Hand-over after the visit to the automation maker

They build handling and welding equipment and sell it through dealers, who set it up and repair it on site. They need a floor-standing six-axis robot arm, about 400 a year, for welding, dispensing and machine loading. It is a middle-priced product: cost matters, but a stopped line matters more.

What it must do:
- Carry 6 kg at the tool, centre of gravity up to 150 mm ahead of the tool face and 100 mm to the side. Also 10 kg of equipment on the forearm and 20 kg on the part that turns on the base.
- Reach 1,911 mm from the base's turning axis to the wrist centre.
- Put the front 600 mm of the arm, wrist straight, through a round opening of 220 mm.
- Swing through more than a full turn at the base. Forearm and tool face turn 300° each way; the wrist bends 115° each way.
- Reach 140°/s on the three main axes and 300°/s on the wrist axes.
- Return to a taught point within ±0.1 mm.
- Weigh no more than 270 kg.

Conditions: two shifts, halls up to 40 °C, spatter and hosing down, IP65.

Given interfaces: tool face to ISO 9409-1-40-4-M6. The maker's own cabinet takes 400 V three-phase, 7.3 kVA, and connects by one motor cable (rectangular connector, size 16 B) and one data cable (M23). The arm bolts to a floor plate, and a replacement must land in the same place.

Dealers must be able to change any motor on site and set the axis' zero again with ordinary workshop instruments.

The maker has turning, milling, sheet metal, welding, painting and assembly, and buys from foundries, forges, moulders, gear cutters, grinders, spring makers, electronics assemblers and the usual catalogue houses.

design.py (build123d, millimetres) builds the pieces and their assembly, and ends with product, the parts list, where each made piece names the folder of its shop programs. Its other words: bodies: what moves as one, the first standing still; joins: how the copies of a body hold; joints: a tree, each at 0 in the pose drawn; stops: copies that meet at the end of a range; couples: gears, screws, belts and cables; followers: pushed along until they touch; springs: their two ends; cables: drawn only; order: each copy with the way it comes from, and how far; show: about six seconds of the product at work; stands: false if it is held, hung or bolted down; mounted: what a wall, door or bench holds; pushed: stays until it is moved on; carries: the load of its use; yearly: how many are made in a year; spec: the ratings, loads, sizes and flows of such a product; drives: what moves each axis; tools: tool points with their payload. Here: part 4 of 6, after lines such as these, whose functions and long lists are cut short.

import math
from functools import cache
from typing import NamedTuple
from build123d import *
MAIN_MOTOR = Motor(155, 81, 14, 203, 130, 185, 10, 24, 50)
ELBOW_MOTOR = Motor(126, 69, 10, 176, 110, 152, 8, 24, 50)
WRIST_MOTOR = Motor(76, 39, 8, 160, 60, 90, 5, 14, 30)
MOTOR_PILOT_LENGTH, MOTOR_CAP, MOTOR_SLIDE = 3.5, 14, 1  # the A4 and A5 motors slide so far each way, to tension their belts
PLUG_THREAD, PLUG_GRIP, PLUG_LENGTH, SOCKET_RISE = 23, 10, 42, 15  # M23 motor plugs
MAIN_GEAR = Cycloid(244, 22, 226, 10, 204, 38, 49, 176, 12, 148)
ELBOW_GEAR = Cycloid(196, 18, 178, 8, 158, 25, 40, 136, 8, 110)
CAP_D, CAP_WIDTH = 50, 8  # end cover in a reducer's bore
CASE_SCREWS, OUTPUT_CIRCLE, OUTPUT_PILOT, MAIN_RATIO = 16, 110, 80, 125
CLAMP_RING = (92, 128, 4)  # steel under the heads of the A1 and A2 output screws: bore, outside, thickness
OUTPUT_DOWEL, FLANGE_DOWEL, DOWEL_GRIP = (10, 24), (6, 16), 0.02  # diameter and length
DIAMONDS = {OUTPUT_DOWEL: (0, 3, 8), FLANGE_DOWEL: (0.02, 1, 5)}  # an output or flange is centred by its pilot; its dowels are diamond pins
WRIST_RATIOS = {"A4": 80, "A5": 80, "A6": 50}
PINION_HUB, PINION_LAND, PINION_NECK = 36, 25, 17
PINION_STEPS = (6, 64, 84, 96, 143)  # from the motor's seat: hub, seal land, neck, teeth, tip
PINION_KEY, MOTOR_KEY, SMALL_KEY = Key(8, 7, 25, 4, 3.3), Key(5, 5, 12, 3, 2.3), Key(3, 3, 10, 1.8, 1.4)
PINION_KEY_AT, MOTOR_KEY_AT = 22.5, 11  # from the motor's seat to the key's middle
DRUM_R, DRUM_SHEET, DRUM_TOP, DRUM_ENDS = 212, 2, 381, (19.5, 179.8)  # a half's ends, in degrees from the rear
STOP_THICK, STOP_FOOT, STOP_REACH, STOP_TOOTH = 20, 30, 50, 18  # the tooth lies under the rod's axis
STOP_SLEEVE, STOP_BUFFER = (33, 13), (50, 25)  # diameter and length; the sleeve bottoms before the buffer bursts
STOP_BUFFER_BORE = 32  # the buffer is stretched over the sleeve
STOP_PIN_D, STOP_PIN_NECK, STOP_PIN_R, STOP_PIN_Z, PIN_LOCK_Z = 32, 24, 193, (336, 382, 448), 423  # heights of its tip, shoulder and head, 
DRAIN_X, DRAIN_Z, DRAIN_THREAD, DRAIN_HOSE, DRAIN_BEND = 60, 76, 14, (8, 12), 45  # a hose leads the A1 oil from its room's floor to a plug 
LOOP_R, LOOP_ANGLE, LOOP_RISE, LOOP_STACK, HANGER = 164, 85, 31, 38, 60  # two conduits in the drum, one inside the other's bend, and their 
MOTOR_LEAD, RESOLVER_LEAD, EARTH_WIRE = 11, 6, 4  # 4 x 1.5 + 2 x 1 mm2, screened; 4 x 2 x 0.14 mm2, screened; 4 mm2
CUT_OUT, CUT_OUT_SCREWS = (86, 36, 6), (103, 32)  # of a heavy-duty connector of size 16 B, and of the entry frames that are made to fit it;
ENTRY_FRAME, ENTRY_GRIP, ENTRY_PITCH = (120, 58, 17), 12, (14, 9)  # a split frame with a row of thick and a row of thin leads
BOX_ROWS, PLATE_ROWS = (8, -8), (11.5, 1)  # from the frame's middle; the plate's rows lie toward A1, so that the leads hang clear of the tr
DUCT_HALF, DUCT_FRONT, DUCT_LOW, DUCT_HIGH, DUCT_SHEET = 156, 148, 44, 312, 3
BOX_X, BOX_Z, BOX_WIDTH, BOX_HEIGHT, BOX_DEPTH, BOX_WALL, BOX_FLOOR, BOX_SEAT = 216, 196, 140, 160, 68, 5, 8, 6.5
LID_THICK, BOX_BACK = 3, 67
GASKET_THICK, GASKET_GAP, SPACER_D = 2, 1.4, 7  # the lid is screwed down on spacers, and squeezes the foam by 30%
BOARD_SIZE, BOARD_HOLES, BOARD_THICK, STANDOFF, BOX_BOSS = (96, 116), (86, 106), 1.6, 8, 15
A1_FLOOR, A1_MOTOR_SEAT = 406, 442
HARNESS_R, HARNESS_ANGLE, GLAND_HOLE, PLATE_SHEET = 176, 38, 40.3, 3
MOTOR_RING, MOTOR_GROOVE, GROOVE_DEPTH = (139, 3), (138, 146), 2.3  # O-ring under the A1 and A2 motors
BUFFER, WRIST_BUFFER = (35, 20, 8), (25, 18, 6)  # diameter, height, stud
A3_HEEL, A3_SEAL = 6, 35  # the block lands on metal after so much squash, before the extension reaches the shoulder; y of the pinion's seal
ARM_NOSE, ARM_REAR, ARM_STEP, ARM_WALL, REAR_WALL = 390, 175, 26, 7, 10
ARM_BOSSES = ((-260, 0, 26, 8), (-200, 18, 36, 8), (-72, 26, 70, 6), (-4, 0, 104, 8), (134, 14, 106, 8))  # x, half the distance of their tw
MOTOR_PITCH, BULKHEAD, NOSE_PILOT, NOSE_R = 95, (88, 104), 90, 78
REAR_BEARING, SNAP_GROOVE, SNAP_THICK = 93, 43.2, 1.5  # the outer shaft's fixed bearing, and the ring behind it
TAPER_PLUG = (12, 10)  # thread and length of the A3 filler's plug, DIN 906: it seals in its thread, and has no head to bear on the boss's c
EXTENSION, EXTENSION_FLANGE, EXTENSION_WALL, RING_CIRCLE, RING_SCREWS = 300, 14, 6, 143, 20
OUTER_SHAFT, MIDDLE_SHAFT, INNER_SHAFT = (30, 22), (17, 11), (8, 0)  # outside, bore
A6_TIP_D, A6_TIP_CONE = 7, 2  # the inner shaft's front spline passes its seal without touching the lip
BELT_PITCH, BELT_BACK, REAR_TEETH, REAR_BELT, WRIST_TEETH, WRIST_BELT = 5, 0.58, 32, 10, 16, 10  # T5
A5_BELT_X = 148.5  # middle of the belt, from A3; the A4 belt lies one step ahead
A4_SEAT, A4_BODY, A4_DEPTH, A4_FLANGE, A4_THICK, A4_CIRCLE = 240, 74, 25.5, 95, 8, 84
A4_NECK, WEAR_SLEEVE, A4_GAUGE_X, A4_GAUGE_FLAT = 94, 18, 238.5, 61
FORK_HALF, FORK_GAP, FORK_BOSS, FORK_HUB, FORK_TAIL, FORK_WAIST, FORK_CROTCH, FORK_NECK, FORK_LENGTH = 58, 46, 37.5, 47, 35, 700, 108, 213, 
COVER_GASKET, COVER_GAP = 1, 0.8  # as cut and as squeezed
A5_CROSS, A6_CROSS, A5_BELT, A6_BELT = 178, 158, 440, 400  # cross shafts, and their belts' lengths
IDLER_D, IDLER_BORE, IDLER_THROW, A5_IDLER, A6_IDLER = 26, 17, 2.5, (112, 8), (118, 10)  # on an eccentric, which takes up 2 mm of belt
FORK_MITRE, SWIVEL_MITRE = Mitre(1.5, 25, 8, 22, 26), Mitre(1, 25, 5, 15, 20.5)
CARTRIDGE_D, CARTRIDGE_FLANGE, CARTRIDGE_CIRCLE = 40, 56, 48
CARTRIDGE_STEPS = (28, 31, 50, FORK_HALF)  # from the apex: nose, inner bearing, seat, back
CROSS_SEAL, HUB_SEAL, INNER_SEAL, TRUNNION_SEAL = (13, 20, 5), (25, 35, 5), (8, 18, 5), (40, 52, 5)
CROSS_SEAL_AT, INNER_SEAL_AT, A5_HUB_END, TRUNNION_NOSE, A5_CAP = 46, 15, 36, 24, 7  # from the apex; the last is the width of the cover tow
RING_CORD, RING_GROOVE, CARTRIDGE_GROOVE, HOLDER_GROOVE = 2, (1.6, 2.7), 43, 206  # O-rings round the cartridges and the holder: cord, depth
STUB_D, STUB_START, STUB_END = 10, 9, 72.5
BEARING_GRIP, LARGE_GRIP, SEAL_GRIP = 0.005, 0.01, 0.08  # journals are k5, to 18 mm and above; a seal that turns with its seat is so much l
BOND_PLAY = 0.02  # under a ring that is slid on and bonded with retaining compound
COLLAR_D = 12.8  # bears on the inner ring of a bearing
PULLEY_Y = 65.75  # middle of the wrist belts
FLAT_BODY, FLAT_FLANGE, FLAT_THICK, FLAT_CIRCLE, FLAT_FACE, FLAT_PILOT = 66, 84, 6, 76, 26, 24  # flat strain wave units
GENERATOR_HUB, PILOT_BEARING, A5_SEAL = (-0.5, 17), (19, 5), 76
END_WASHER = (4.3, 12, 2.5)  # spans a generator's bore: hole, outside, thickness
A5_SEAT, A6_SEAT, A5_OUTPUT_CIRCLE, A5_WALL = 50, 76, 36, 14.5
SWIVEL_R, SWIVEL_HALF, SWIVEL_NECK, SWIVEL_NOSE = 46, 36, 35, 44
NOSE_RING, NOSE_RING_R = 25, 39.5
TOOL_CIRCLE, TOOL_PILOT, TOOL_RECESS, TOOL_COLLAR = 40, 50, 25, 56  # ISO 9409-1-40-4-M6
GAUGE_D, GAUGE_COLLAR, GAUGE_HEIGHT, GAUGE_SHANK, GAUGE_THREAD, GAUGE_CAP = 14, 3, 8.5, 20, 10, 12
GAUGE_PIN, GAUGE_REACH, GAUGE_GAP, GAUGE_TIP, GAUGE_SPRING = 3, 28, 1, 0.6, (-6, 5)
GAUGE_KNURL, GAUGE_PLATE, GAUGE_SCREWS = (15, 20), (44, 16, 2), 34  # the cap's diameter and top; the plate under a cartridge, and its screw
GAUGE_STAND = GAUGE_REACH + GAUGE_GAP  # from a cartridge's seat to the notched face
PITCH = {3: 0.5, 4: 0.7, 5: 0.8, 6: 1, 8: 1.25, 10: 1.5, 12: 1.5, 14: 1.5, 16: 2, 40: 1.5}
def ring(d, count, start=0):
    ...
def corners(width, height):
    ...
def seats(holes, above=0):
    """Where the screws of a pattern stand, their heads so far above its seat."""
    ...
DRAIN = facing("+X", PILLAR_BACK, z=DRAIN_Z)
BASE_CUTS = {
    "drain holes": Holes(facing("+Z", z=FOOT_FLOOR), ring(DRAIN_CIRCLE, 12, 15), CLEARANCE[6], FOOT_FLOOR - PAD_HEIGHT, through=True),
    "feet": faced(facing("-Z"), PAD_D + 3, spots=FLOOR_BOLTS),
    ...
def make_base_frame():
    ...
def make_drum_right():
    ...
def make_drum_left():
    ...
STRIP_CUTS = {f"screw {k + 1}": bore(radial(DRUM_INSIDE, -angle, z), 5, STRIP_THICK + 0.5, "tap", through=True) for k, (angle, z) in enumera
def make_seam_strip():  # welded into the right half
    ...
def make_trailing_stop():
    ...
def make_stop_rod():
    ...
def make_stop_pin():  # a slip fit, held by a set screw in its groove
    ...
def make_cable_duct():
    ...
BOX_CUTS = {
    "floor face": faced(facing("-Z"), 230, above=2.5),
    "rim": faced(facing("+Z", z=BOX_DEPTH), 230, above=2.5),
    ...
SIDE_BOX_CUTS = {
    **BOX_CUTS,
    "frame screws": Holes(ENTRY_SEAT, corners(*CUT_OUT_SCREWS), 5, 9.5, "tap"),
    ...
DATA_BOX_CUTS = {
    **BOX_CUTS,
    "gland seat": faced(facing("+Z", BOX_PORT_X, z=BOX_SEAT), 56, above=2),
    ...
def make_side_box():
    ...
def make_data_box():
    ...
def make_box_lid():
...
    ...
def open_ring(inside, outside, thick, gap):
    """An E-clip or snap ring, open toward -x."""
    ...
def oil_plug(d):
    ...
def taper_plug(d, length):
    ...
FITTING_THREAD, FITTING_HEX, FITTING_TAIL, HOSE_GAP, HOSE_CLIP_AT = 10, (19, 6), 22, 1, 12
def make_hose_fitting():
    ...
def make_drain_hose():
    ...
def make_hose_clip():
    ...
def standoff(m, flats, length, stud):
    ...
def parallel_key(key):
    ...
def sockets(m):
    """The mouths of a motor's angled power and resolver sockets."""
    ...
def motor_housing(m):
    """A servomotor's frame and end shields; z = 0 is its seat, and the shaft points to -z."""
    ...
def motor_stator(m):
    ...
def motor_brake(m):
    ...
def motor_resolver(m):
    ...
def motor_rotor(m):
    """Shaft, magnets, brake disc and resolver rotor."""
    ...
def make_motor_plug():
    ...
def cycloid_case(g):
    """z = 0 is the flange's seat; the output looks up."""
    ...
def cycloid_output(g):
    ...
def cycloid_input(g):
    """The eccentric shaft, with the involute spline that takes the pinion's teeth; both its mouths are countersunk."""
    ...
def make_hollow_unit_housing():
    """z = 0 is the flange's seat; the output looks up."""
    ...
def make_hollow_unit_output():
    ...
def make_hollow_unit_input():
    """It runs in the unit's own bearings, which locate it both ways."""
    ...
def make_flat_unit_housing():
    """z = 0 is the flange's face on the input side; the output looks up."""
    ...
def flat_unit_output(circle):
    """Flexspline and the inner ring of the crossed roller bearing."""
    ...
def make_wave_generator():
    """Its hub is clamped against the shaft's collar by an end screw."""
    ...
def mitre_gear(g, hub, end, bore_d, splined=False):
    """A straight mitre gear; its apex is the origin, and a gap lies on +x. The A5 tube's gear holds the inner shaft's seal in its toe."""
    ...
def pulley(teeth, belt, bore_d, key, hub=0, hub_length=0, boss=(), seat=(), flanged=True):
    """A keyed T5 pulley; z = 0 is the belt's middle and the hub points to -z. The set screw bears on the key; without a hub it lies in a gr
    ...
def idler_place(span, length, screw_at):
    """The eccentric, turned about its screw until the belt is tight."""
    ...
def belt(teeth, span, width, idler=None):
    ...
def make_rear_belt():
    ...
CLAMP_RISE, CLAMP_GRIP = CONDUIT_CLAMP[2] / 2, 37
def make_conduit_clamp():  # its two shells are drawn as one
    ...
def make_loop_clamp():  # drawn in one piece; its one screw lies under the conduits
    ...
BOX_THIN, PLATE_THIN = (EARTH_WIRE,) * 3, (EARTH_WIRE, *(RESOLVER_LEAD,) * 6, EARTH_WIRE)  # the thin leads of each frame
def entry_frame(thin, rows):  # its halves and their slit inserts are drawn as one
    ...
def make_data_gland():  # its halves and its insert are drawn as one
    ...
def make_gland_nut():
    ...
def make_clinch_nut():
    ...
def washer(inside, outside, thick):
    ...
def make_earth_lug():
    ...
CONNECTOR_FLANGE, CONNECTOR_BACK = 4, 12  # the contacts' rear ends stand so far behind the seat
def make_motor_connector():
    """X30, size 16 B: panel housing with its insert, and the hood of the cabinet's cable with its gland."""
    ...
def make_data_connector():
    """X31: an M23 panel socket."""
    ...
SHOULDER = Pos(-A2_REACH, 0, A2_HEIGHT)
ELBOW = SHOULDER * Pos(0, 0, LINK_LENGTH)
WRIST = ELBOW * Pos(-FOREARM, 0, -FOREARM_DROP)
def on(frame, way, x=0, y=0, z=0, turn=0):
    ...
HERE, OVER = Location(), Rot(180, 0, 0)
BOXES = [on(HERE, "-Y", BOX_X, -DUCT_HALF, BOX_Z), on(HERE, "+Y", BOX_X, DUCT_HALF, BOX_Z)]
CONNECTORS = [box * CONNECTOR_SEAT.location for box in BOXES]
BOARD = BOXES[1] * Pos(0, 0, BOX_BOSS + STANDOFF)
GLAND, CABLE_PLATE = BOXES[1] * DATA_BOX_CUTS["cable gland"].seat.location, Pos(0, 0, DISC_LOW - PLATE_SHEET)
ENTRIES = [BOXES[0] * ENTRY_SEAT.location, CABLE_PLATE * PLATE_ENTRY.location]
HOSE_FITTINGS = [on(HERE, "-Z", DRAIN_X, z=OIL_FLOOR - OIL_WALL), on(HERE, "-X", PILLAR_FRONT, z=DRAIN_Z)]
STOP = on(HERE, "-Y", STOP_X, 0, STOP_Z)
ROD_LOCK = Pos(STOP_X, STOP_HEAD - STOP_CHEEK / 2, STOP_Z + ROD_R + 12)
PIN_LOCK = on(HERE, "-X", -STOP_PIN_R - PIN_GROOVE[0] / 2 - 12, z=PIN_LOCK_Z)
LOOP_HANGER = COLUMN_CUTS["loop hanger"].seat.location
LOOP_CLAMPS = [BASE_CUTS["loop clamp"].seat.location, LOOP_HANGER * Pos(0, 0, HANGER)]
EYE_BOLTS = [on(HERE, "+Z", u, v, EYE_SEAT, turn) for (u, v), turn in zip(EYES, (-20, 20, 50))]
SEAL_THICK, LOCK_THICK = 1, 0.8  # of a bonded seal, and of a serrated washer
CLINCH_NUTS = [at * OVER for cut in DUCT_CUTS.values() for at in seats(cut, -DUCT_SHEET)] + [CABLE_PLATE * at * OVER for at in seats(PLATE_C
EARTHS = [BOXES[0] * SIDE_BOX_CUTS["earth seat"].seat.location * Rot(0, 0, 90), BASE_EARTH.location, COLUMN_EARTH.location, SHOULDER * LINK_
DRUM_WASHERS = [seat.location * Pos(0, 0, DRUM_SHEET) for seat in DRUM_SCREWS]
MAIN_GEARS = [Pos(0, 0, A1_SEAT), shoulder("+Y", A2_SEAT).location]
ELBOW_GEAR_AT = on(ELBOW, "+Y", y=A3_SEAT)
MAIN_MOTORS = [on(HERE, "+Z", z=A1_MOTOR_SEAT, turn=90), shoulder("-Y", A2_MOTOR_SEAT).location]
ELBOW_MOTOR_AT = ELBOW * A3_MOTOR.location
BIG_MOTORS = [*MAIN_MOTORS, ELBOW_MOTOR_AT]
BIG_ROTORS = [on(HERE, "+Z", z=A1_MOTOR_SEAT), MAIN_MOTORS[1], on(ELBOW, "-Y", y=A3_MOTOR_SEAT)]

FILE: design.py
WRIST_MOTORS = [ELBOW * seat.location * Rot(0, 0, -90) for seat in WRIST_MOTOR_SEATS.values()]
WRIST_ROTORS = [ELBOW * seat.location for seat in WRIST_MOTOR_SEATS.values()]
PLUGS = [at * mouth.location for at, m in zip(BIG_MOTORS + WRIST_MOTORS, [MAIN_MOTOR] * 2 + [ELBOW_MOTOR] + [WRIST_MOTOR] * 3) for mouth in sockets(m)]
EXTENSION_AT = ELBOW * forearm("-X", -ARM_NOSE).location
SHAFTS = [ELBOW * forearm("-X", s.rear).location for s in (A4_SHAFT, A4_FRONT_SHAFT, A5_SHAFT, A5_MIDDLE_SHAFT, A5_FRONT_SHAFT, A6_SHAFT)]
BELT_X = (A4_BELT_X, A5_BELT_X)
STEADY, SNAP_RING = ELBOW * forearm("+X", STEADY_X).location, ELBOW * forearm("+X", REAR_BEARING + 7).location
SHAFT_PULLEYS = [ELBOW * forearm("+X", x).location for x in BELT_X]
MOTOR_PULLEYS = [ELBOW * forearm("-X", x, rise).location for x, rise in zip(BELT_X, (-MOTOR_PITCH, MOTOR_PITCH))]
REAR_BELTS = [at * Rot(0, 0, turn) for at, turn in zip(SHAFT_PULLEYS, (-90, 90))]
MOTOR_HUB = 14
MOTOR_SCREW = (PULLEY_WIDTH + MOTOR_HUB) / 2
BACKWARD = on(WRIST, "+X")
A4_UNIT, A5_UNIT, A6_UNIT = on(WRIST, "+X", A4_SEAT), on(WRIST, "+Y", y=-A5_SEAT), on(WRIST, "-X", -A6_SEAT)
A5_GEAR, A6_GEAR = on(WRIST, "+X", A5_CROSS), on(WRIST, "-X", A6_CROSS)
CARTRIDGES = [on(WRIST, "-Y", A5_CROSS), on(WRIST, "+Y", A6_CROSS), on(WRIST, "+Y"), on(WRIST, "-X")]  # A5 cross, A6 cross, trunnion, A6 input
LEFT, RIGHT = on(WRIST, "-Y"), on(WRIST, "+Y")
STUBS = [at * Rot(0, 0, turn) for at, turn in zip(CARTRIDGES, (144, 144, 180, 180))]  # their shafts, turned so that belts and gears mesh, and the A6 notch faces its gauge
WRIST_PULLEYS = [at * Pos(0, 0, PULLEY_Y) for at in (*STUBS[:3], LEFT)]
WRIST_BELTS = [at * Pos(0, 0, PULLEY_Y) for at in (LEFT, RIGHT)]
IDLER_PLACES = [idler_place(A5_CROSS, A5_BELT, A5_IDLER), idler_place(A6_CROSS, A6_BELT, A6_IDLER)]
GASKETS = [at * Pos(0, 0, FORK_HALF) for at in (LEFT, RIGHT)]
IDLERS = [at * place for at, place in zip(GASKETS, IDLER_PLACES)]
COVERS = [at * Pos(0, 0, COVER_GAP) for at in GASKETS]
END_WASHERS = [A5_UNIT * Pos(0, 0, GENERATOR_HUB[1] + PILOT_BEARING[1]), A6_UNIT * Pos(0, 0, GENERATOR_HUB[1])]
NOSE = A6_UNIT * Pos(0, 0, FLAT_THICK)
TOOL = A6_UNIT * Pos(0, 0, FLAT_FACE)
CLAMPS = [COLUMN_CLAMP.location, on(ELBOW, "+Z", ARM_BOSSES[2][0], 0, ARM_BOSSES[2][2], turn=90), *[SHOULDER * seat.location for seat in LINK_CLAMPS.values()]]
GAUGE_PLATES = {"A2": A2_GAUGE.location, "A3": ELBOW * A3_GAUGE.location, "A4": BACKWARD * A4_GAUGE.location, "A6": WRIST * A6_GAUGE.location}
ON_PLATE = {axis: at * Pos(0, 0, GAUGE_PLATE[2]) for axis, at in GAUGE_PLATES.items()}
GAUGE_SPACERS = [(ON_PLATE["A4"], A4_NECK / 2 + PLATE_STAND - A4_GAUGE_FLAT), (WRIST * A5_GAUGE.location, SWIVEL_HALF + GAUGE_STAND - FORK_HALF)]  # A4 and A5: place and length
GAUGES = [A1_GAUGE.location, ON_PLATE["A2"], ON_PLATE["A3"], *[at * Pos(0, 0, length) for at, length in GAUGE_SPACERS], ON_PLATE["A6"]]
BUFFERS = [seat.location for seat in A2_BUFFERS] + [ELBOW * seat.location for seat in A3_BUFFERS]
OIL_PLUGS = [*[seats(COLUMN_CUTS[name])[0] for name in ("A1 filler", "A2 filler", "A2 drain")], *[WRIST * seat.location for seat in (*FORK_PLUGS.values(), SWIVEL_CUTS["filler"].seat)]]
ARM_PLUG = ELBOW * ARM_FILLER.location
SEALING_CAPS = [MAIN_GEARS[1] * Pos(0, 0, MAIN_GEAR.height + 5), ELBOW_GEAR_AT * Pos(0, 0, ELBOW_GEAR.height + 5)]
BEARINGS = {  # bore, outside, width; places
    "6900": ((10, 22, 6), [at * Pos(0, 0, z) for at in CARTRIDGES for z in (CARTRIDGE_STEPS[1], FORK_HALF - 6)]),
    "6800": ((STUB_D, *PILOT_BEARING), [LEFT * Pos(0, 0, FORK_HALF - 5), A5_UNIT * Pos(0, 0, GENERATOR_HUB[1])]),
    "6003": ((17, 35, 10), [SHAFT_PULLEYS[0] * Pos(0, 0, PULLEY_WIDTH / 2 - 10)]),
    "6703": ((17, 23, 4), [ELBOW * forearm("+X", MIDDLE_BEARING).location]),
    "MR128": ((8, 12, 3.5), [ELBOW * forearm("+X", x).location for x in INNER_BEARINGS]),
    "6803": ((IDLER_BORE, IDLER_D, WRIST_BELT / 2), [at * Pos(0, 0, ECCENTRIC_SHOULDER + z) for at in IDLERS for z in (0, WRIST_BELT / 2)]),  # two side by side, as wide as the belt
    "6805": ((25, 37, 7), [at * Pos(0, 0, FORK_MITRE.back) for at in (A5_GEAR, A6_GEAR)]),
    "6806": ((30, 42, 7), [ELBOW * forearm("+X", REAR_BEARING).location, STEADY]),
    "6808": ((40, 52, 7), [RIGHT * Pos(0, 0, TRUNNION_NOSE)]),
}


def pattern(frame, holes, above=0):
    return [frame * seat for seat in seats(holes, above)]


CLAMP_RINGS = [Pos(0, 0, A1_FLOOR), SHOULDER * LINK_CUTS["A2 screw seats"].seat.location]
OUTPUT_DOWELS = [at * Rot(0, 0, math.degrees(math.atan2(v, u))) for frame, holes in ((HERE, COLUMN_CUTS["A1 dowels"]), (SHOULDER, LINK_CUTS["A2 dowels"]), (SHOULDER, LINK_CUTS["A3 dowels"]))
                 for at, (u, v) in zip(pattern(frame, holes, -OUTPUT_DOWEL[1] / 2), holes.spots)]
FLANGE_DOWELS = [at for frame, holes in ((ELBOW, ARM_CUTS["nose dowel"]), (EXTENSION_AT, EXTENSION_CUTS["wrist dowel"])) for at in pattern(frame, holes, -FLANGE_DOWEL[1] / 2)]
MOTOR_WASHERS = {axis: pattern(ELBOW, ARM_CUTS[f"{axis} motor screws"], WRIST_MOTOR.flange) for axis in WRIST_MOTOR_SEATS}
SCREWS = {  # thread, length, the body that carries them, places
    "A1 case": (10, 40, "base", pattern(HERE, BASE_CUTS["reducer screws"], MAIN_GEAR.thick)),
    "drum right": (5, 12, "base", [at * Pos(0, 0, LOCK_THICK) for at in DRUM_WASHERS[:3]]),
    "drum left": (5, 12, "base", [at * Pos(0, 0, LOCK_THICK) for at in DRUM_WASHERS[3:]]),
    "seam": (5, 8, "base", [seats(cut, DRUM_SHEET)[0] for cut in STRIP_CUTS.values()]),
    "duct": (6, 12, "base", pattern(HERE, BASE_CUTS["duct screws"], DUCT_SHEET + LOCK_THICK)),
    **{f"earth {k + 1}": (5, 8, body, [at * Pos(0, 0, LOCK_THICK + 1)]) for k, (at, body) in enumerate(zip(EARTHS, ("base", "base", "column", "link arm")))},
    **{f"loop clamp {k + 1}": (6, 12, body, [at * Pos(0, 0, 3)]) for k, (at, body) in enumerate(zip(LOOP_CLAMPS, ("base", "column")))},
    **{f"box {k}": (5, 16, "base", pattern(box, BOX_CUTS["screw seats"], SEAL_THICK)) for k, box in enumerate(BOXES)},
    **{f"connector {k}": (m, 10, "base", pattern(box, cuts["connector screws"], CONNECTOR_FLANGE)) for k, (m, box, cuts) in enumerate(zip((4, 3), BOXES, (SIDE_BOX_CUTS, DATA_BOX_CUTS)))},
    **{f"entry {k}": (5, 20, body, [at * Pos(*spot, ENTRY_GRIP) for spot in corners(*CUT_OUT_SCREWS)]) for k, (at, body) in enumerate(zip(ENTRIES, ("base", "column")))},
    **{f"lid {k}": (4, 12, "base", pattern(box, BOX_CUTS["lid screws"], GASKET_GAP + LID_THICK)) for k, box in enumerate(BOXES)},
    "board": (3, 6, "base", [BOARD * Pos(u, v, BOARD_THICK) for u, v in corners(*BOARD_HOLES)]),
    "cable plate": (5, 12, "column", pattern(HERE, COLUMN_CUTS["plate screws"], PLATE_SHEET)),
    "A1 output": (10, 40, "column", [CLAMP_RINGS[0] * Pos(*spot, CLAMP_RING[2]) for spot in ring(OUTPUT_CIRCLE, MAIN_GEAR.bolts)]),
    "A1 motor": (10, 30, "column", pattern(HERE, COLUMN_CUTS["A1 motor screws"], MAIN_MOTOR.flange)),
    "A2 case": (10, 40, "column", pattern(HERE, COLUMN_CUTS["A2 screws"], MAIN_GEAR.thick)),
    "A2 motor": (10, 30, "column", pattern(HERE, COLUMN_CUTS["A2 motor screws"], MAIN_MOTOR.flange)),
    "column clamp": (6, 45, "column", pattern(HERE, COLUMN_CUTS["clamp screws"], CLAMP_GRIP)),
    **{f"A{k + 1} pinion": (6, 110, f"A{k + 1} rotor", [at * OVER * Pos(0, 0, PINION_STEPS[-1])]) for k, at in enumerate(BIG_ROTORS)},
    "A2 output": (10, 40, "link arm", [CLAMP_RINGS[1] * Pos(*spot, CLAMP_RING[2]) for spot in ring(OUTPUT_CIRCLE, MAIN_GEAR.bolts)]),
    "A3 output": (10, 35, "link arm", pattern(SHOULDER, LINK_CUTS["A3 screw seats"])),
    "A3 case": (8, 35, "arm", pattern(ELBOW, ARM_CUTS["A3 screws"], ELBOW_GEAR.thick)),
    "A3 motor": (8, 20, "arm", pattern(ELBOW, ARM_CUTS["A3 motor screws"], ELBOW_MOTOR.flange)),
    **{f"{axis} motor": (5, 16, "arm", [at * Pos(0, 0, 1) for at in washers]) for axis, washers in MOTOR_WASHERS.items()},
    "arm clamp": (6, 45, "arm", pattern(ELBOW, ARM_CUTS["boss 3 holes"], CLAMP_GRIP)),
    **{f"{name} link clamp": (6, 45, "link arm", pattern(SHOULDER, LINK_CUTS[f"{name} clamp screws"], CLAMP_GRIP)) for name in LINK_CLAMPS},
    "extension": (6, 25, "arm", pattern(ELBOW, ARM_CUTS["nose screws"], EXTENSION_FLANGE)),
    "wrist": (6, 25, "arm", pattern(EXTENSION_AT, EXTENSION_CUTS["wrist screws"], EXTENSION_FLANGE)),

    "seal ring": (4, 16, "arm", pattern(BACKWARD, SEAL_RING_CUTS["screws"])),
    "A4 output": (4, 16, "arm", pattern(BACKWARD, HOUSING_CUTS["output screws"])),
    "A4 case": (3, 16, "fork", pattern(WRIST, FORK_CUTS["A4 screws"], A4_THICK)),
    "A5 case": (3, 16, "fork", pattern(LEFT, INPUT_PLATE_CUTS["screws"])),
    **{f"{axis} idler": (4, 16, "fork", pattern(at, ECCENTRIC_CUTS["screws"])) for axis, at in zip(("A5", "A6"), IDLERS)},
    **{f"{axis} generator": (4, 10, f"{axis} input", [at * Pos(0, 0, END_WASHER[2])]) for axis, at in zip(("A5", "A6"), END_WASHERS)},
    **{f"cartridge {k}": (3, 10, "fork" if k < 3 else "swivel", pattern(at, CARTRIDGE_CUTS["screws"])) for k, at in enumerate(CARTRIDGES)},
    "left cover": (4, 16, "fork", pattern(COVERS[0], LEFT_COVER_CUTS["screws"])),
    "left cover hub": (4, 20, "fork", pattern(COVERS[0], LEFT_COVER_CUTS["hub screws"])),
    "right cover": (4, 12, "fork", pattern(COVERS[1], RIGHT_COVER_CUTS["screws"])),
    "A5 output": (4, 12, "swivel", pattern(WRIST, SWIVEL_CUTS["screw seats"], -4.5)),
    "A6 case": (3, 16, "swivel", pattern(NOSE, NOSE_RING_CUTS["screws"])),
    "tool flange": (4, 12, "flange", pattern(TOOL, TOOL_CUTS["screws"])),
    **{f"{axis} gauge": (3, 8, body, [at * Pos(*spot) for spot in ring(GAUGE_SCREWS, 2)]) for (axis, at), body in zip(ON_PLATE.items(), ("column", "arm", "arm", "swivel"))},
}


def screws_of(m, length):
    return [at * screw(m, length) for size, long, _, places in SCREWS.values() if (size, long) == (m, length) for at in places]


def screw_names():
    names, count = {}, {}
    for key, (m, length, _, places) in SCREWS.items():
        first = count.get((m, length), 0)
        names[key] = [f"Screw M{m}x{length}-{first + k + 1}" for k in range(len(places))]
        count[m, length] = first + len(places)
    return names


def keyed(frame, key, d, z):
    """A key in its seat."""
    return frame * Pos(d / 2 - key.sunk, 0, z)


def on_key(frame, key, d, z):
    """A set screw, 4 long, that bears on a key."""
    return on(frame, "+X", d / 2 - key.sunk + key.height + 4, 0, z)


def rings(number, outer):
    size, places = BEARINGS[number]
    return [at * bearing_ring(*size, outer) for at in places]


LONG_KEYS = [(at, s.size[0]) for at, s in zip(SHAFT_PULLEYS, (A4_SHAFT, A5_SHAFT))]
SMALL_KEYS = [*[keyed(at, SMALL_KEY, STUB_D, GEAR_KEY) for at in STUBS], *[keyed(at, SMALL_KEY, STUB_D, 0) for at in WRIST_PULLEYS],  # gears, pulleys, wave generators, long shafts
              keyed(LEFT, SMALL_KEY, STUB_D, A5_INPUT_SHAFT.keys[0]), keyed(STUBS[3], SMALL_KEY, STUB_D, A6_INPUT_SHAFT.keys[1]), *[keyed(at, SMALL_KEY, d, -PULLEY_SCREW) for at, d in LONG_KEYS]]
HUB_SET_SCREWS = [*[on_key(at, SMALL_KEY, STUB_D, g.screw) for at, g in zip(STUBS, [FORK_MITRE] * 2 + [SWIVEL_MITRE] * 2)], *[on_key(at, SMALL_KEY, d, -PULLEY_SCREW) for at, d in LONG_KEYS], *[on_key(at, MOTOR_KEY, WRIST_MOTOR.shaft, -MOTOR_SCREW) for at in MOTOR_PULLEYS]]
A4_HUB, A5_HUB, MOTOR_HUB_D = 42, 28, 26

if __name__ == "__main__":
    assembly = Compound(children=[
        HERE * make_base_frame(),  # Base frame-1
        HERE * make_drum_right(),  # Right drum half-1
        HERE * make_drum_left(),  # Left drum half-1
        HERE * make_seam_strip(),  # Seam strip-1
        *[at * make_hose_fitting() for at in HOSE_FITTINGS],  # Hose fitting
        HERE * make_drain_hose(),  # Drain hose-1
        *[at * Pos(0, 0, HOSE_CLIP_AT) * make_hose_clip() for at in HOSE_FITTINGS],  # Hose clip
        DRAIN.location * oil_plug(DRAIN_THREAD),  # Drain plug-1
        STOP * make_trailing_stop(),  # Trailing stop-1
        STOP * make_stop_rod(),  # Stop rod-1
        *[STOP * turn * Pos(0, 0, STOP_THICK / 2) * washer(STOP_BUFFER_BORE, *STOP_BUFFER) for turn in (HERE, OVER)],  # Stop buffer
        *[at * set_screw(6, 12) for at in (ROD_LOCK, PIN_LOCK)],  # Set screw M6x12
        LOOP_HANGER * standoff(6, 10, HANGER, 12),  # Loop hanger-1
        *[at * make_loop_clamp() for at in LOOP_CLAMPS],  # Loop clamp
        HERE * make_cable_duct(),  # Cable duct-1
        *[at * make_clinch_nut() for at in CLINCH_NUTS],  # Clinch nut
        BOXES[0] * make_side_box(),  # Side box-1
        BOXES[1] * make_data_box(),  # Data box-1
        *[at * Pos(0, 0, BOX_DEPTH) * make_box_gasket() for at in BOXES],  # Box gasket
        *[at * washer(4.3, SPACER_D, GASKET_GAP) for box in BOXES for at in pattern(box, BOX_CUTS["lid screws"])],  # Lid spacer
        *[at * Pos(0, 0, BOX_DEPTH + GASKET_GAP) * make_box_lid() for at in BOXES],  # Box lid
        *[at * washer(5, 10, SEAL_THICK) for box in BOXES for at in pattern(box, BOX_CUTS["screw seats"])],  # Bonded seal
        *[at * standoff(3, 5.5, STANDOFF, 6) for at in pattern(BOXES[1], DATA_BOX_CUTS["standoff seats"])],  # Standoff
        BOARD * make_resolver_board(),  # Resolver board-1
        CONNECTORS[0] * make_motor_connector(),  # Motor connector X30-1
        CONNECTORS[1] * make_data_connector(),  # Data connector X31-1
        ENTRIES[0] * entry_frame(BOX_THIN, BOX_ROWS),  # Box entry frame-1
        ENTRIES[1] * entry_frame(PLATE_THIN, PLATE_ROWS),  # Plate entry frame-1
        GLAND * make_data_gland(),  # Data gland-1
        GLAND * Pos(0, 0, -BOX_SEAT) * OVER * make_gland_nut(),  # Gland nut-1
        *[at * washer(5.3, 10, LOCK_THICK) for at in EARTHS + DRUM_WASHERS],  # Earth lock washer
        *[at * washer(6.4, 11, LOCK_THICK) for at in pattern(HERE, BASE_CUTS["duct screws"], DUCT_SHEET)],  # Duct lock washer
        *[at * Pos(0, 0, LOCK_THICK) * make_earth_lug() for at in EARTHS],  # Earth lug
        HERE * make_column(),  # Rotating column-1
        CABLE_PLATE * make_cable_plate(),  # Cable plate-1
        Pos(-STOP_PIN_R, 0) * make_stop_pin(),  # Stop pin-1
        *[at * make_eye_bolt() for at in EYE_BOLTS],  # Eye bolt
        *[at * make_clamp_ring() for at in CLAMP_RINGS],  # Clamp ring
        *[at * diamond_pin(*OUTPUT_DOWEL) for at in OUTPUT_DOWELS],  # Output dowel
        *[at * diamond_pin(*FLANGE_DOWEL) for at in FLANGE_DOWELS],  # Flange dowel
        SHOULDER * make_link_arm(),  # Link arm-1
        ELBOW * make_arm_housing(),  # Arm housing-1
        EXTENSION_AT * make_extension(),  # Extension-1
        BACKWARD * make_wrist_housing(),  # Wrist housing-1
        BACKWARD * make_seal_ring(),  # Seal ring-1
        WRIST * make_fork(),  # Fork-1
        BACKWARD * make_bearing_holder(),  # Bearing holder-1
        LEFT * make_input_plate(),  # Input plate-1
        COVERS[0] * make_left_cover(),  # Left cover-1
        COVERS[1] * make_right_cover(),  # Right cover-1
        GASKETS[0] * make_left_gasket(),  # Left gasket-1
        GASKETS[1] * make_right_gasket(),  # Right gasket-1
        WRIST * make_swivel_housing(),  # Swivel housing-1
        NOSE * make_nose_ring(),  # Nose ring-1
        TOOL * make_tool_flange(),  # Tool flange-1
        *[at * make_gauge_cartridge() for at in GAUGES],  # Gauge cartridge
        *[at * make_gauge_pin() for at in GAUGES],  # Gauge pin
        *[at * Pos(0, 0, GAUGE_SPRING[0]) * make_gauge_spring() for at in GAUGES],  # Gauge spring
        *[at * Pos(0, 0, z) * open_ring(CLIP_GROOVE, 4.5, CLIP_THICK, 1.6) for at in GAUGES for z in PIN_CLIPS],  # Gauge clip
        *[at * make_gauge_cap() for at in GAUGES],  # Gauge cap
        *[at * make_gauge_plate() for at in GAUGE_PLATES.values()],  # Gauge plate
        GAUGE_SPACERS[0][0] * washer(GAUGE_THREAD + 0.2, GAUGE_D, GAUGE_SPACERS[0][1]),  # A4 gauge spacer-1
        GAUGE_SPACERS[1][0] * washer(GAUGE_THREAD + 0.2, GAUGE_D, GAUGE_SPACERS[1][1]),  # A5 gauge spacer-1
        *[at * cycloid_case(MAIN_GEAR) for at in MAIN_GEARS],  # Main reducer case
        *[at * cycloid_output(MAIN_GEAR) for at in MAIN_GEARS],  # Main reducer output
        *[at * cycloid_input(MAIN_GEAR) for at in MAIN_GEARS],  # Main reducer eccentric
        ELBOW_GEAR_AT * cycloid_case(ELBOW_GEAR),  # Elbow reducer case-1
        ELBOW_GEAR_AT * cycloid_output(ELBOW_GEAR),  # Elbow reducer output-1
        ELBOW_GEAR_AT * cycloid_input(ELBOW_GEAR),  # Elbow reducer eccentric-1
        *[at * Pos(0, 0, -10) * o_ring(199, 3) for at in MAIN_GEARS],  # Main O-ring
        ELBOW_GEAR_AT * Pos(0, 0, -10) * o_ring(153, 3),  # Elbow O-ring-1
        *[at * Pos(0, 0, -GROOVE_DEPTH / 2) * o_ring(*MOTOR_RING) for at in MAIN_MOTORS],  # Motor O-ring
        *[at * OVER * end_cover(CAP_D, CAP_WIDTH) for at in SEALING_CAPS],  # Sealing cap
        ELBOW * WINDOW.location * OVER * end_cover(CAP_D, CAP_WIDTH),  # Window cap-1
        *[at * OVER * make_pinion() for at in BIG_ROTORS],  # Pinion
        *[keyed(at, PINION_KEY, MAIN_MOTOR.shaft, -PINION_KEY_AT) * parallel_key(PINION_KEY) for at in BIG_ROTORS],  # Key
        on(ELBOW, "+Y", y=A3_SEAL - 7) * lip_seal(PINION_LAND, 40, 7),  # Pinion seal-1
        *[at * motor_housing(MAIN_MOTOR) for at in MAIN_MOTORS],  # Main motor housing
        *[at * motor_stator(MAIN_MOTOR) for at in MAIN_MOTORS],  # Main motor stator
        *[at * motor_brake(MAIN_MOTOR) for at in MAIN_MOTORS],  # Main motor brake
        *[at * motor_resolver(MAIN_MOTOR) for at in MAIN_MOTORS],  # Main motor resolver
        *[at * Pos(0, 0, 7 - MOTOR_PILOT_LENGTH) * OVER * lip_seal(MAIN_MOTOR.shaft + 1, 40, 7) for at in MAIN_MOTORS],  # Main motor seal
        *[at * motor_rotor(MAIN_MOTOR) for at in BIG_ROTORS[:2]],  # Main motor rotor
        ELBOW_MOTOR_AT * motor_housing(ELBOW_MOTOR),  # Elbow motor housing-1
        ELBOW_MOTOR_AT * motor_stator(ELBOW_MOTOR),  # Elbow motor stator-1
        ELBOW_MOTOR_AT * motor_brake(ELBOW_MOTOR),  # Elbow motor brake-1
        ELBOW_MOTOR_AT * motor_resolver(ELBOW_MOTOR),  # Elbow motor resolver-1
        BIG_ROTORS[2] * motor_rotor(ELBOW_MOTOR),  # Elbow motor rotor-1
        *[at * motor_housing(WRIST_MOTOR) for at in WRIST_MOTORS],  # Wrist motor housing
        *[at * motor_stator(WRIST_MOTOR) for at in WRIST_MOTORS],  # Wrist motor stator
        *[at * motor_brake(WRIST_MOTOR) for at in WRIST_MOTORS],  # Wrist motor brake
        *[at * motor_resolver(WRIST_MOTOR) for at in WRIST_MOTORS],  # Wrist motor resolver
        *[at * motor_rotor(WRIST_MOTOR) for at in WRIST_ROTORS],  # Wrist motor rotor
        *[at * make_motor_plug() for at in PLUGS],  # Motor plug
        SHAFTS[0] * make_a4_shaft(),  # A4 shaft-1
        SHAFTS[1] * make_a4_front_shaft(),  # A4 front shaft-1
        SHAFTS[2] * make_a5_shaft(),  # A5 shaft-1
        SHAFTS[3] * make_a5_middle_shaft(),  # A5 middle shaft-1
        SHAFTS[4] * make_a5_front_shaft(),  # A5 front shaft-1
        SHAFTS[5] * make_a6_shaft(),  # A6 shaft-1
        STEADY * make_shaft_steady(),  # Shaft steady-1
        SNAP_RING * open_ring(SNAP_GROOVE - 4.6, SNAP_GROOVE, SNAP_THICK, 6),  # Snap ring-1
        SHAFT_PULLEYS[0] * pulley(REAR_TEETH, REAR_BELT, OUTER_SHAFT[0], SMALL_KEY, A4_HUB, PULLEY_HUB, (33.6, 5), (35 - LARGE_GRIP, 10)),  # A4 shaft pulley-1
        SHAFT_PULLEYS[1] * pulley(REAR_TEETH, REAR_BELT, MIDDLE_SHAFT[0], SMALL_KEY, A5_HUB, PULLEY_HUB, (22, 1)),  # A5 shaft pulley-1
        *[at * pulley(REAR_TEETH, REAR_BELT, WRIST_MOTOR.shaft, MOTOR_KEY, MOTOR_HUB_D, MOTOR_HUB, flanged=False) for at in MOTOR_PULLEYS],  # Motor pulley
        *[at * make_rear_belt() for at in REAR_BELTS],  # Rear belt
        *[at * washer(5.3, 10, 1) for washers in MOTOR_WASHERS.values() for at in washers],  # Motor washer
        *[keyed(at, MOTOR_KEY, WRIST_MOTOR.shaft, -MOTOR_KEY_AT) * parallel_key(MOTOR_KEY) for at in WRIST_ROTORS[:2]],  # Motor key
        *[at * parallel_key(SMALL_KEY) for at in SMALL_KEYS],  # Small key
        *[at * set_screw(4, 4) for at in HUB_SET_SCREWS],  # Set screw M4x4
        A4_UNIT * make_hollow_unit_housing(),  # A4 reducer housing-1
        A4_UNIT * make_hollow_unit_output(),  # A4 reducer output-1
        A4_UNIT * make_hollow_unit_input(),  # A4 wave generator-1
        BACKWARD * Pos(0, 0, SEAL_FRONT) * lip_seal(A4_FLANGE, 110, 7),  # A4 seal-1
        BACKWARD * Pos(0, 0, FORK_NECK) * turned([(A4_NECK / 2, 0), (A4_FLANGE / 2, 0), (A4_FLANGE / 2, WEAR_SLEEVE - 1.5), (A4_NECK / 2 + 0.15, WEAR_SLEEVE), (A4_NECK / 2, WEAR_SLEEVE)]),  # Wear sleeve-1
        A5_UNIT * make_flat_unit_housing(),  # A5 reducer housing-1
        A5_UNIT * flat_unit_output(A5_OUTPUT_CIRCLE),  # A5 reducer output-1
        A5_UNIT * make_wave_generator(),  # A5 wave generator-1
        LEFT * Pos(0, 0, SWIVEL_HALF) * OVER * lip_seal(FLAT_BODY, A5_SEAL, 5),  # A5 seal-1
        A6_UNIT * make_flat_unit_housing(),  # A6 reducer housing-1
        A6_UNIT * flat_unit_output(TOOL_CIRCLE),  # A6 reducer output-1
        A6_UNIT * Rot(0, 0, 180) * make_wave_generator(),  # A6 wave generator-1
        *[at * washer(*END_WASHER) for at in END_WASHERS],  # End washer
        TOOL * Pos(0, 0, 2) * OVER * end_cover(PILOT_BEARING[0] + BOND_PLAY, 6),  # A6 cap-1
        NOSE * Pos(0, 0, NOSE_RING) * OVER * lip_seal(TOOL_COLLAR, FLAT_BODY, 5),  # A6 seal-1
        *[at * make_bearing_cartridge() for at in (*CARTRIDGES[:2], CARTRIDGES[3])],  # Bearing cartridge
        CARTRIDGES[2] * make_trunnion(),  # Trunnion-1
        *[at * Pos(0, 0, CROSS_SEAL_AT + CROSS_SEAL[2]) * OVER * lip_seal(*CROSS_SEAL) for at in CARTRIDGES],  # Cross seal
        *[at * Pos(0, 0, CARTRIDGE_GROOVE + RING_GROOVE[1] / 2) * o_ring(CARTRIDGE_D - 2 * RING_CORD, RING_CORD) for at in CARTRIDGES],  # Cartridge O-ring
        BACKWARD * Pos(0, 0, HOLDER_GROOVE + RING_GROOVE[1] / 2) * o_ring(A4_BODY - 2 * RING_CORD, RING_CORD),  # Holder O-ring-1
        BACKWARD * Pos(0, 0, HOLDER_BACK) * OVER * lip_seal(*HUB_SEAL),  # Hub seal-1
        A5_GEAR * Pos(0, 0, INNER_SEAL_AT + INNER_SEAL[2]) * OVER * lip_seal(INNER_SEAL[0], INNER_SEAL[1] + SEAL_GRIP, INNER_SEAL[2]),  # Inner shaft seal-1
        RIGHT * Pos(0, 0, SWIVEL_HALF) * OVER * lip_seal(*TRUNNION_SEAL),  # Trunnion seal-1
        LEFT * Pos(0, 0, A5_WALL) * end_cover(FLAT_PILOT, A5_CAP),  # A5 cap-1
        *[at * make_cross_shaft() for at in STUBS[:3]],  # Cross shaft
        LEFT * make_a5_input_shaft(),  # A5 input shaft-1
        STUBS[3] * make_a6_input_shaft(),  # A6 input shaft-1
        STUBS[3] * make_notch_wheel(),  # Notch wheel-1
        A5_GEAR * mitre_gear(FORK_MITRE, HUB_SEAL[0] + LARGE_GRIP, A5_HUB_END, MIDDLE_SHAFT[0], True),  # A5 driving gear-1
        A6_GEAR * mitre_gear(FORK_MITRE, 25 - BOND_PLAY, FORK_MITRE.back + 7, A6_TIP_D, True),  # A6 driving gear-1
        *[at * mitre_gear(FORK_MITRE, 20, CARTRIDGE_STEPS[1], STUB_D) for at in STUBS[:2]],  # Cross gear
        *[at * mitre_gear(SWIVEL_MITRE, 19, CARTRIDGE_STEPS[1], STUB_D) for at in STUBS[2:]],  # Swivel gear

        *[at * pulley(WRIST_TEETH, WRIST_BELT, STUB_D, SMALL_KEY, boss=(COLLAR_D, 1)) for at in WRIST_PULLEYS[:2]],  # Wrist pulley
        *[at * pulley(WRIST_TEETH, WRIST_BELT, STUB_D, SMALL_KEY, boss=(COLLAR_D, 1), flanged=False) for at in WRIST_PULLEYS[2:]],  # Plain pulley
        *[on_key(at, SMALL_KEY, STUB_D, 0) * set_screw(3, 4) for at in WRIST_PULLEYS],  # Set screw M3x4
        WRIST_BELTS[0] * belt(WRIST_TEETH, A5_CROSS, WRIST_BELT, IDLER_PLACES[0].position),  # A5 belt-1
        WRIST_BELTS[1] * belt(WRIST_TEETH, A6_CROSS, WRIST_BELT, IDLER_PLACES[1].position),  # A6 belt-1
        *[at * make_idler_eccentric() for at in IDLERS],  # Idler eccentric
        *rings("6900", False),  # Bearing 6900 inner ring
        *rings("6900", True),  # Bearing 6900 outer ring
        *rings("6800", False),  # Bearing 6800 inner ring
        *rings("6800", True),  # Bearing 6800 outer ring
        *rings("6003", False),  # Bearing 6003 inner ring
        *rings("6003", True),  # Bearing 6003 outer ring
        *rings("6703", False),  # Bearing 6703 inner ring
        *rings("6703", True),  # Bearing 6703 outer ring
        *rings("MR128", False),  # Bearing MR128 inner ring
        *rings("MR128", True),  # Bearing MR128 outer ring
        *rings("6803", False),  # Bearing 6803 inner ring
        *rings("6803", True),  # Bearing 6803 outer ring
        *rings("6805", False),  # Bearing 6805 inner ring
        *rings("6805", True),  # Bearing 6805 outer ring
        *rings("6806", False),  # Bearing 6806 inner ring
        *rings("6806", True),  # Bearing 6806 outer ring
        *rings("6808", False),  # Bearing 6808 inner ring
        *rings("6808", True),  # Bearing 6808 outer ring
        *[at * buffer(*BUFFER) for at in BUFFERS],  # Buffer
        *[at * buffer(*WRIST_BUFFER) for at in pattern(WRIST, FORK_CUTS["buffers"])],  # Wrist buffer
        *[at * oil_plug(12) for at in OIL_PLUGS],  # Oil plug
        ARM_PLUG * taper_plug(*TAPER_PLUG),  # Taper plug-1
        *[at * make_conduit_clamp() for at in CLAMPS],  # Conduit clamp
        *screws_of(3, 6),  # Screw M3x6
        *screws_of(3, 8),  # Screw M3x8
        *screws_of(3, 10),  # Screw M3x10
        *screws_of(3, 16),  # Screw M3x16
        *screws_of(4, 10),  # Screw M4x10
        *screws_of(4, 12),  # Screw M4x12
        *screws_of(4, 16),  # Screw M4x16
        *screws_of(4, 20),  # Screw M4x20
        *screws_of(5, 8),  # Screw M5x8
        *screws_of(5, 12),  # Screw M5x12
        *screws_of(5, 16),  # Screw M5x16
        *screws_of(5, 20),  # Screw M5x20
        *screws_of(6, 12),  # Screw M6x12
        *screws_of(6, 25),  # Screw M6x25
        *screws_of(6, 45),  # Screw M6x45
        *screws_of(6, 110),  # Screw M6x110
        *screws_of(8, 20),  # Screw M8x20
        *screws_of(8, 35),  # Screw M8x35
        *screws_of(10, 30),  # Screw M10x30
        *screws_of(10, 35),  # Screw M10x35
        *screws_of(10, 40),  # Screw M10x40
    ])

# ---------------------------------------------------------------- product

ORANGE, BLACK = "#e8661f paint", "#1c1c1c paint"
THIN_BEARINGS = {"6806": 24, "6808": 32, "6703": 4, "MR128": 1}  # grams
A356, BAR = "aluminium A356", "aluminium 6061-T6"
PAINTED_OVER = ((10, 40), (10, 35), (8, 35), (6, 25), (4, 20), (4, 16), (3, 16))  # screws that take the top coat with the castings


def made(name, material, finish, **more):
    return {name: {"folder": name.lower().replace(" ", "_"), "material": material, "finish": finish, **more}}


def bought(name, what, material, finish, grams, **more):
    return {name: {"bought": what, "material": material, "finish": finish, "grams": grams, **more}}


def thread(d, start, end, male=False, pitch=0):
    return {"male": male, "d": d, "pitch": pitch or PITCH[d], "from": list(start), "to": list(end)}


def tapped(d, spots, top, depth):
    return [thread(d, (*spot, top), (*spot, top - depth)) for spot in spots]


def set_screw_hole(d, z, bore_d, key, outside):
    return [thread(d, (outside / 2, 0, z), (bore_d / 2 + key.way, 0, z))]


def motor_pieces(name, m, rating, grams):
    what = f"brushless servomotor {m.side:g} flange, 400 V {rating}, with 24 V holding brake, resolver and PTC thermal protector" + (", oil-tight, with shaft seal" if m is MAIN_MOTOR else "")
    plugs = [thread(PLUG_THREAD, mouth.offset(PLUG_GRIP).origin, mouth.origin, True, 1) for mouth in sockets(m)]
    centre = [] if m is WRIST_MOTOR else [thread(6, (0, 0, -m.shaft_length), (0, 0, 18 - m.shaft_length))]
    return {**bought(f"{name} motor housing", what, "aluminium", BLACK, round(0.27 * grams), threads=plugs), **bought(f"{name} motor stator", what, "copper", "copper", round(0.4 * grams)),
            **bought(f"{name} motor rotor", what, "steel", "steel", round(0.21 * grams), threads=centre), **bought(f"{name} motor brake", what, "steel", "blackened steel", round(0.1 * grams)),
            **bought(f"{name} motor resolver", what, "steel", "steel", round(0.02 * grams)), **(bought("Main motor seal", what, "rubber FKM", "black rubber", 12) if m is MAIN_MOTOR else {})}


def cycloid_pieces(name, g, rating, grams):
    what = f"cycloidal reducer {MAIN_RATIO}:1, {rating} N m, with angular-contact main bearings and output seal"
    return {**bought(f"{name} reducer case", what, "steel", ORANGE, round(0.38 * grams)), **bought(f"{name} reducer eccentric", what, "steel", "steel", round(0.06 * grams)),
            **bought(f"{name} reducer output", what, "steel", "steel", round(0.56 * grams), threads=tapped(10, ring(OUTPUT_CIRCLE, g.bolts), g.height, 18))}


def wave_pieces(axis, what, grams, circle, face):
    what = f"strain wave reducer {WRIST_RATIOS[axis]}:1, {what}, with crossed roller bearing"
    return {**bought(f"{axis} reducer housing", what, "steel", ORANGE if axis == "A6" else "steel", round(0.45 * grams)), **bought(f"{axis} wave generator", what, "steel", "steel", round(0.18 * grams)),
            **bought(f"{axis} reducer output", what, "steel", "steel", round(0.37 * grams), threads=tapped(4, ring(circle, 8, 22.5), face, 8))}


def belt_piece(name, length, width):
    return bought(name, f"timing belt T5, {width} wide, endless, {length} long, {length // BELT_PITCH} teeth", "rubber", "black rubber", round(length * width / 420), flexible=True)


def pulley_piece(name, teeth, width, bore_d, grams, holes, flanged=True, material="aluminium"):
    return bought(name, f"timing pulley T5, {teeth} teeth, {'flanged' if flanged else 'plain'}, for belt {width}, bore {bore_d} with keyway", material, material, grams, threads=holes)


def gear_piece(name, g, bore_d, grams, hub=0, more=""):
    holes = {"threads": set_screw_hole(4, g.screw, STUB_D, SMALL_KEY, hub)} if hub else {}
    return bought(name, f"mitre gear, module {g.module:g}, {g.teeth} teeth, case-hardened, {'keyed' if hub else 'splined'} bore {bore_d}{more}", "steel", "steel", grams, **holes)


def seal_piece(name, size, grams):
    return bought(name, f"radial shaft seal {' x '.join(map(str, size))}, FKM", "rubber FKM", "black rubber", grams)


def key_piece(name, key):
    return bought(name, f"round-ended shaft key {key.width} x {key.height} x {key.length}", "steel C45", "bright steel", round(0.0072 * key.width * key.height * key.length, 1))


def buffer_piece(name, size, grams):
    d, height, stud = size
    return bought(name, f"polyurethane buffer {d} x {height}, 90 Shore A, with M{stud} stud", "rubber", "black rubber", grams, threads=[thread(stud, (0, 0, 0), (0, 0, -2 * stud), True)])


def dowel_piece(name, size, grams):
    (d, length), under = size, DIAMONDS[size][0]
    return bought(name, f"hardened and ground diamond dowel pin {d} m6 x {length}" + (f", head {d - under:g}" if under else ""), "bearing steel 100Cr6", "bright steel", grams)


def entry_piece(name, thin):
    leads = " and ".join(f"{thin.count(d)} of {d}" for d in sorted(set(thin), reverse=True))
    return bought(name, f"split cable entry frame, size 16 B, with gasket and inserts for 6 leads of {MOTOR_LEAD} and {leads}, IP66", "PA6", "black plastic", 120)


def bearing_pieces(number):
    size = " x ".join(str(v) for v in BEARINGS[number][0])
    if number in THIN_BEARINGS:
        what = f"thin section ball bearing {number}, {size}, radial, sealed, clearance C3"
        return {**bought(f"Bearing {number} inner ring", what, "steel", "steel", 0.35 * THIN_BEARINGS[number]), **bought(f"Bearing {number} outer ring", what, "steel", "steel", 0.65 * THIN_BEARINGS[number])}
    return {f"Bearing {number} {part} ring": {"bought": f"BEARING {number}"} for part in ("inner", "outer")}


PIECES = {}
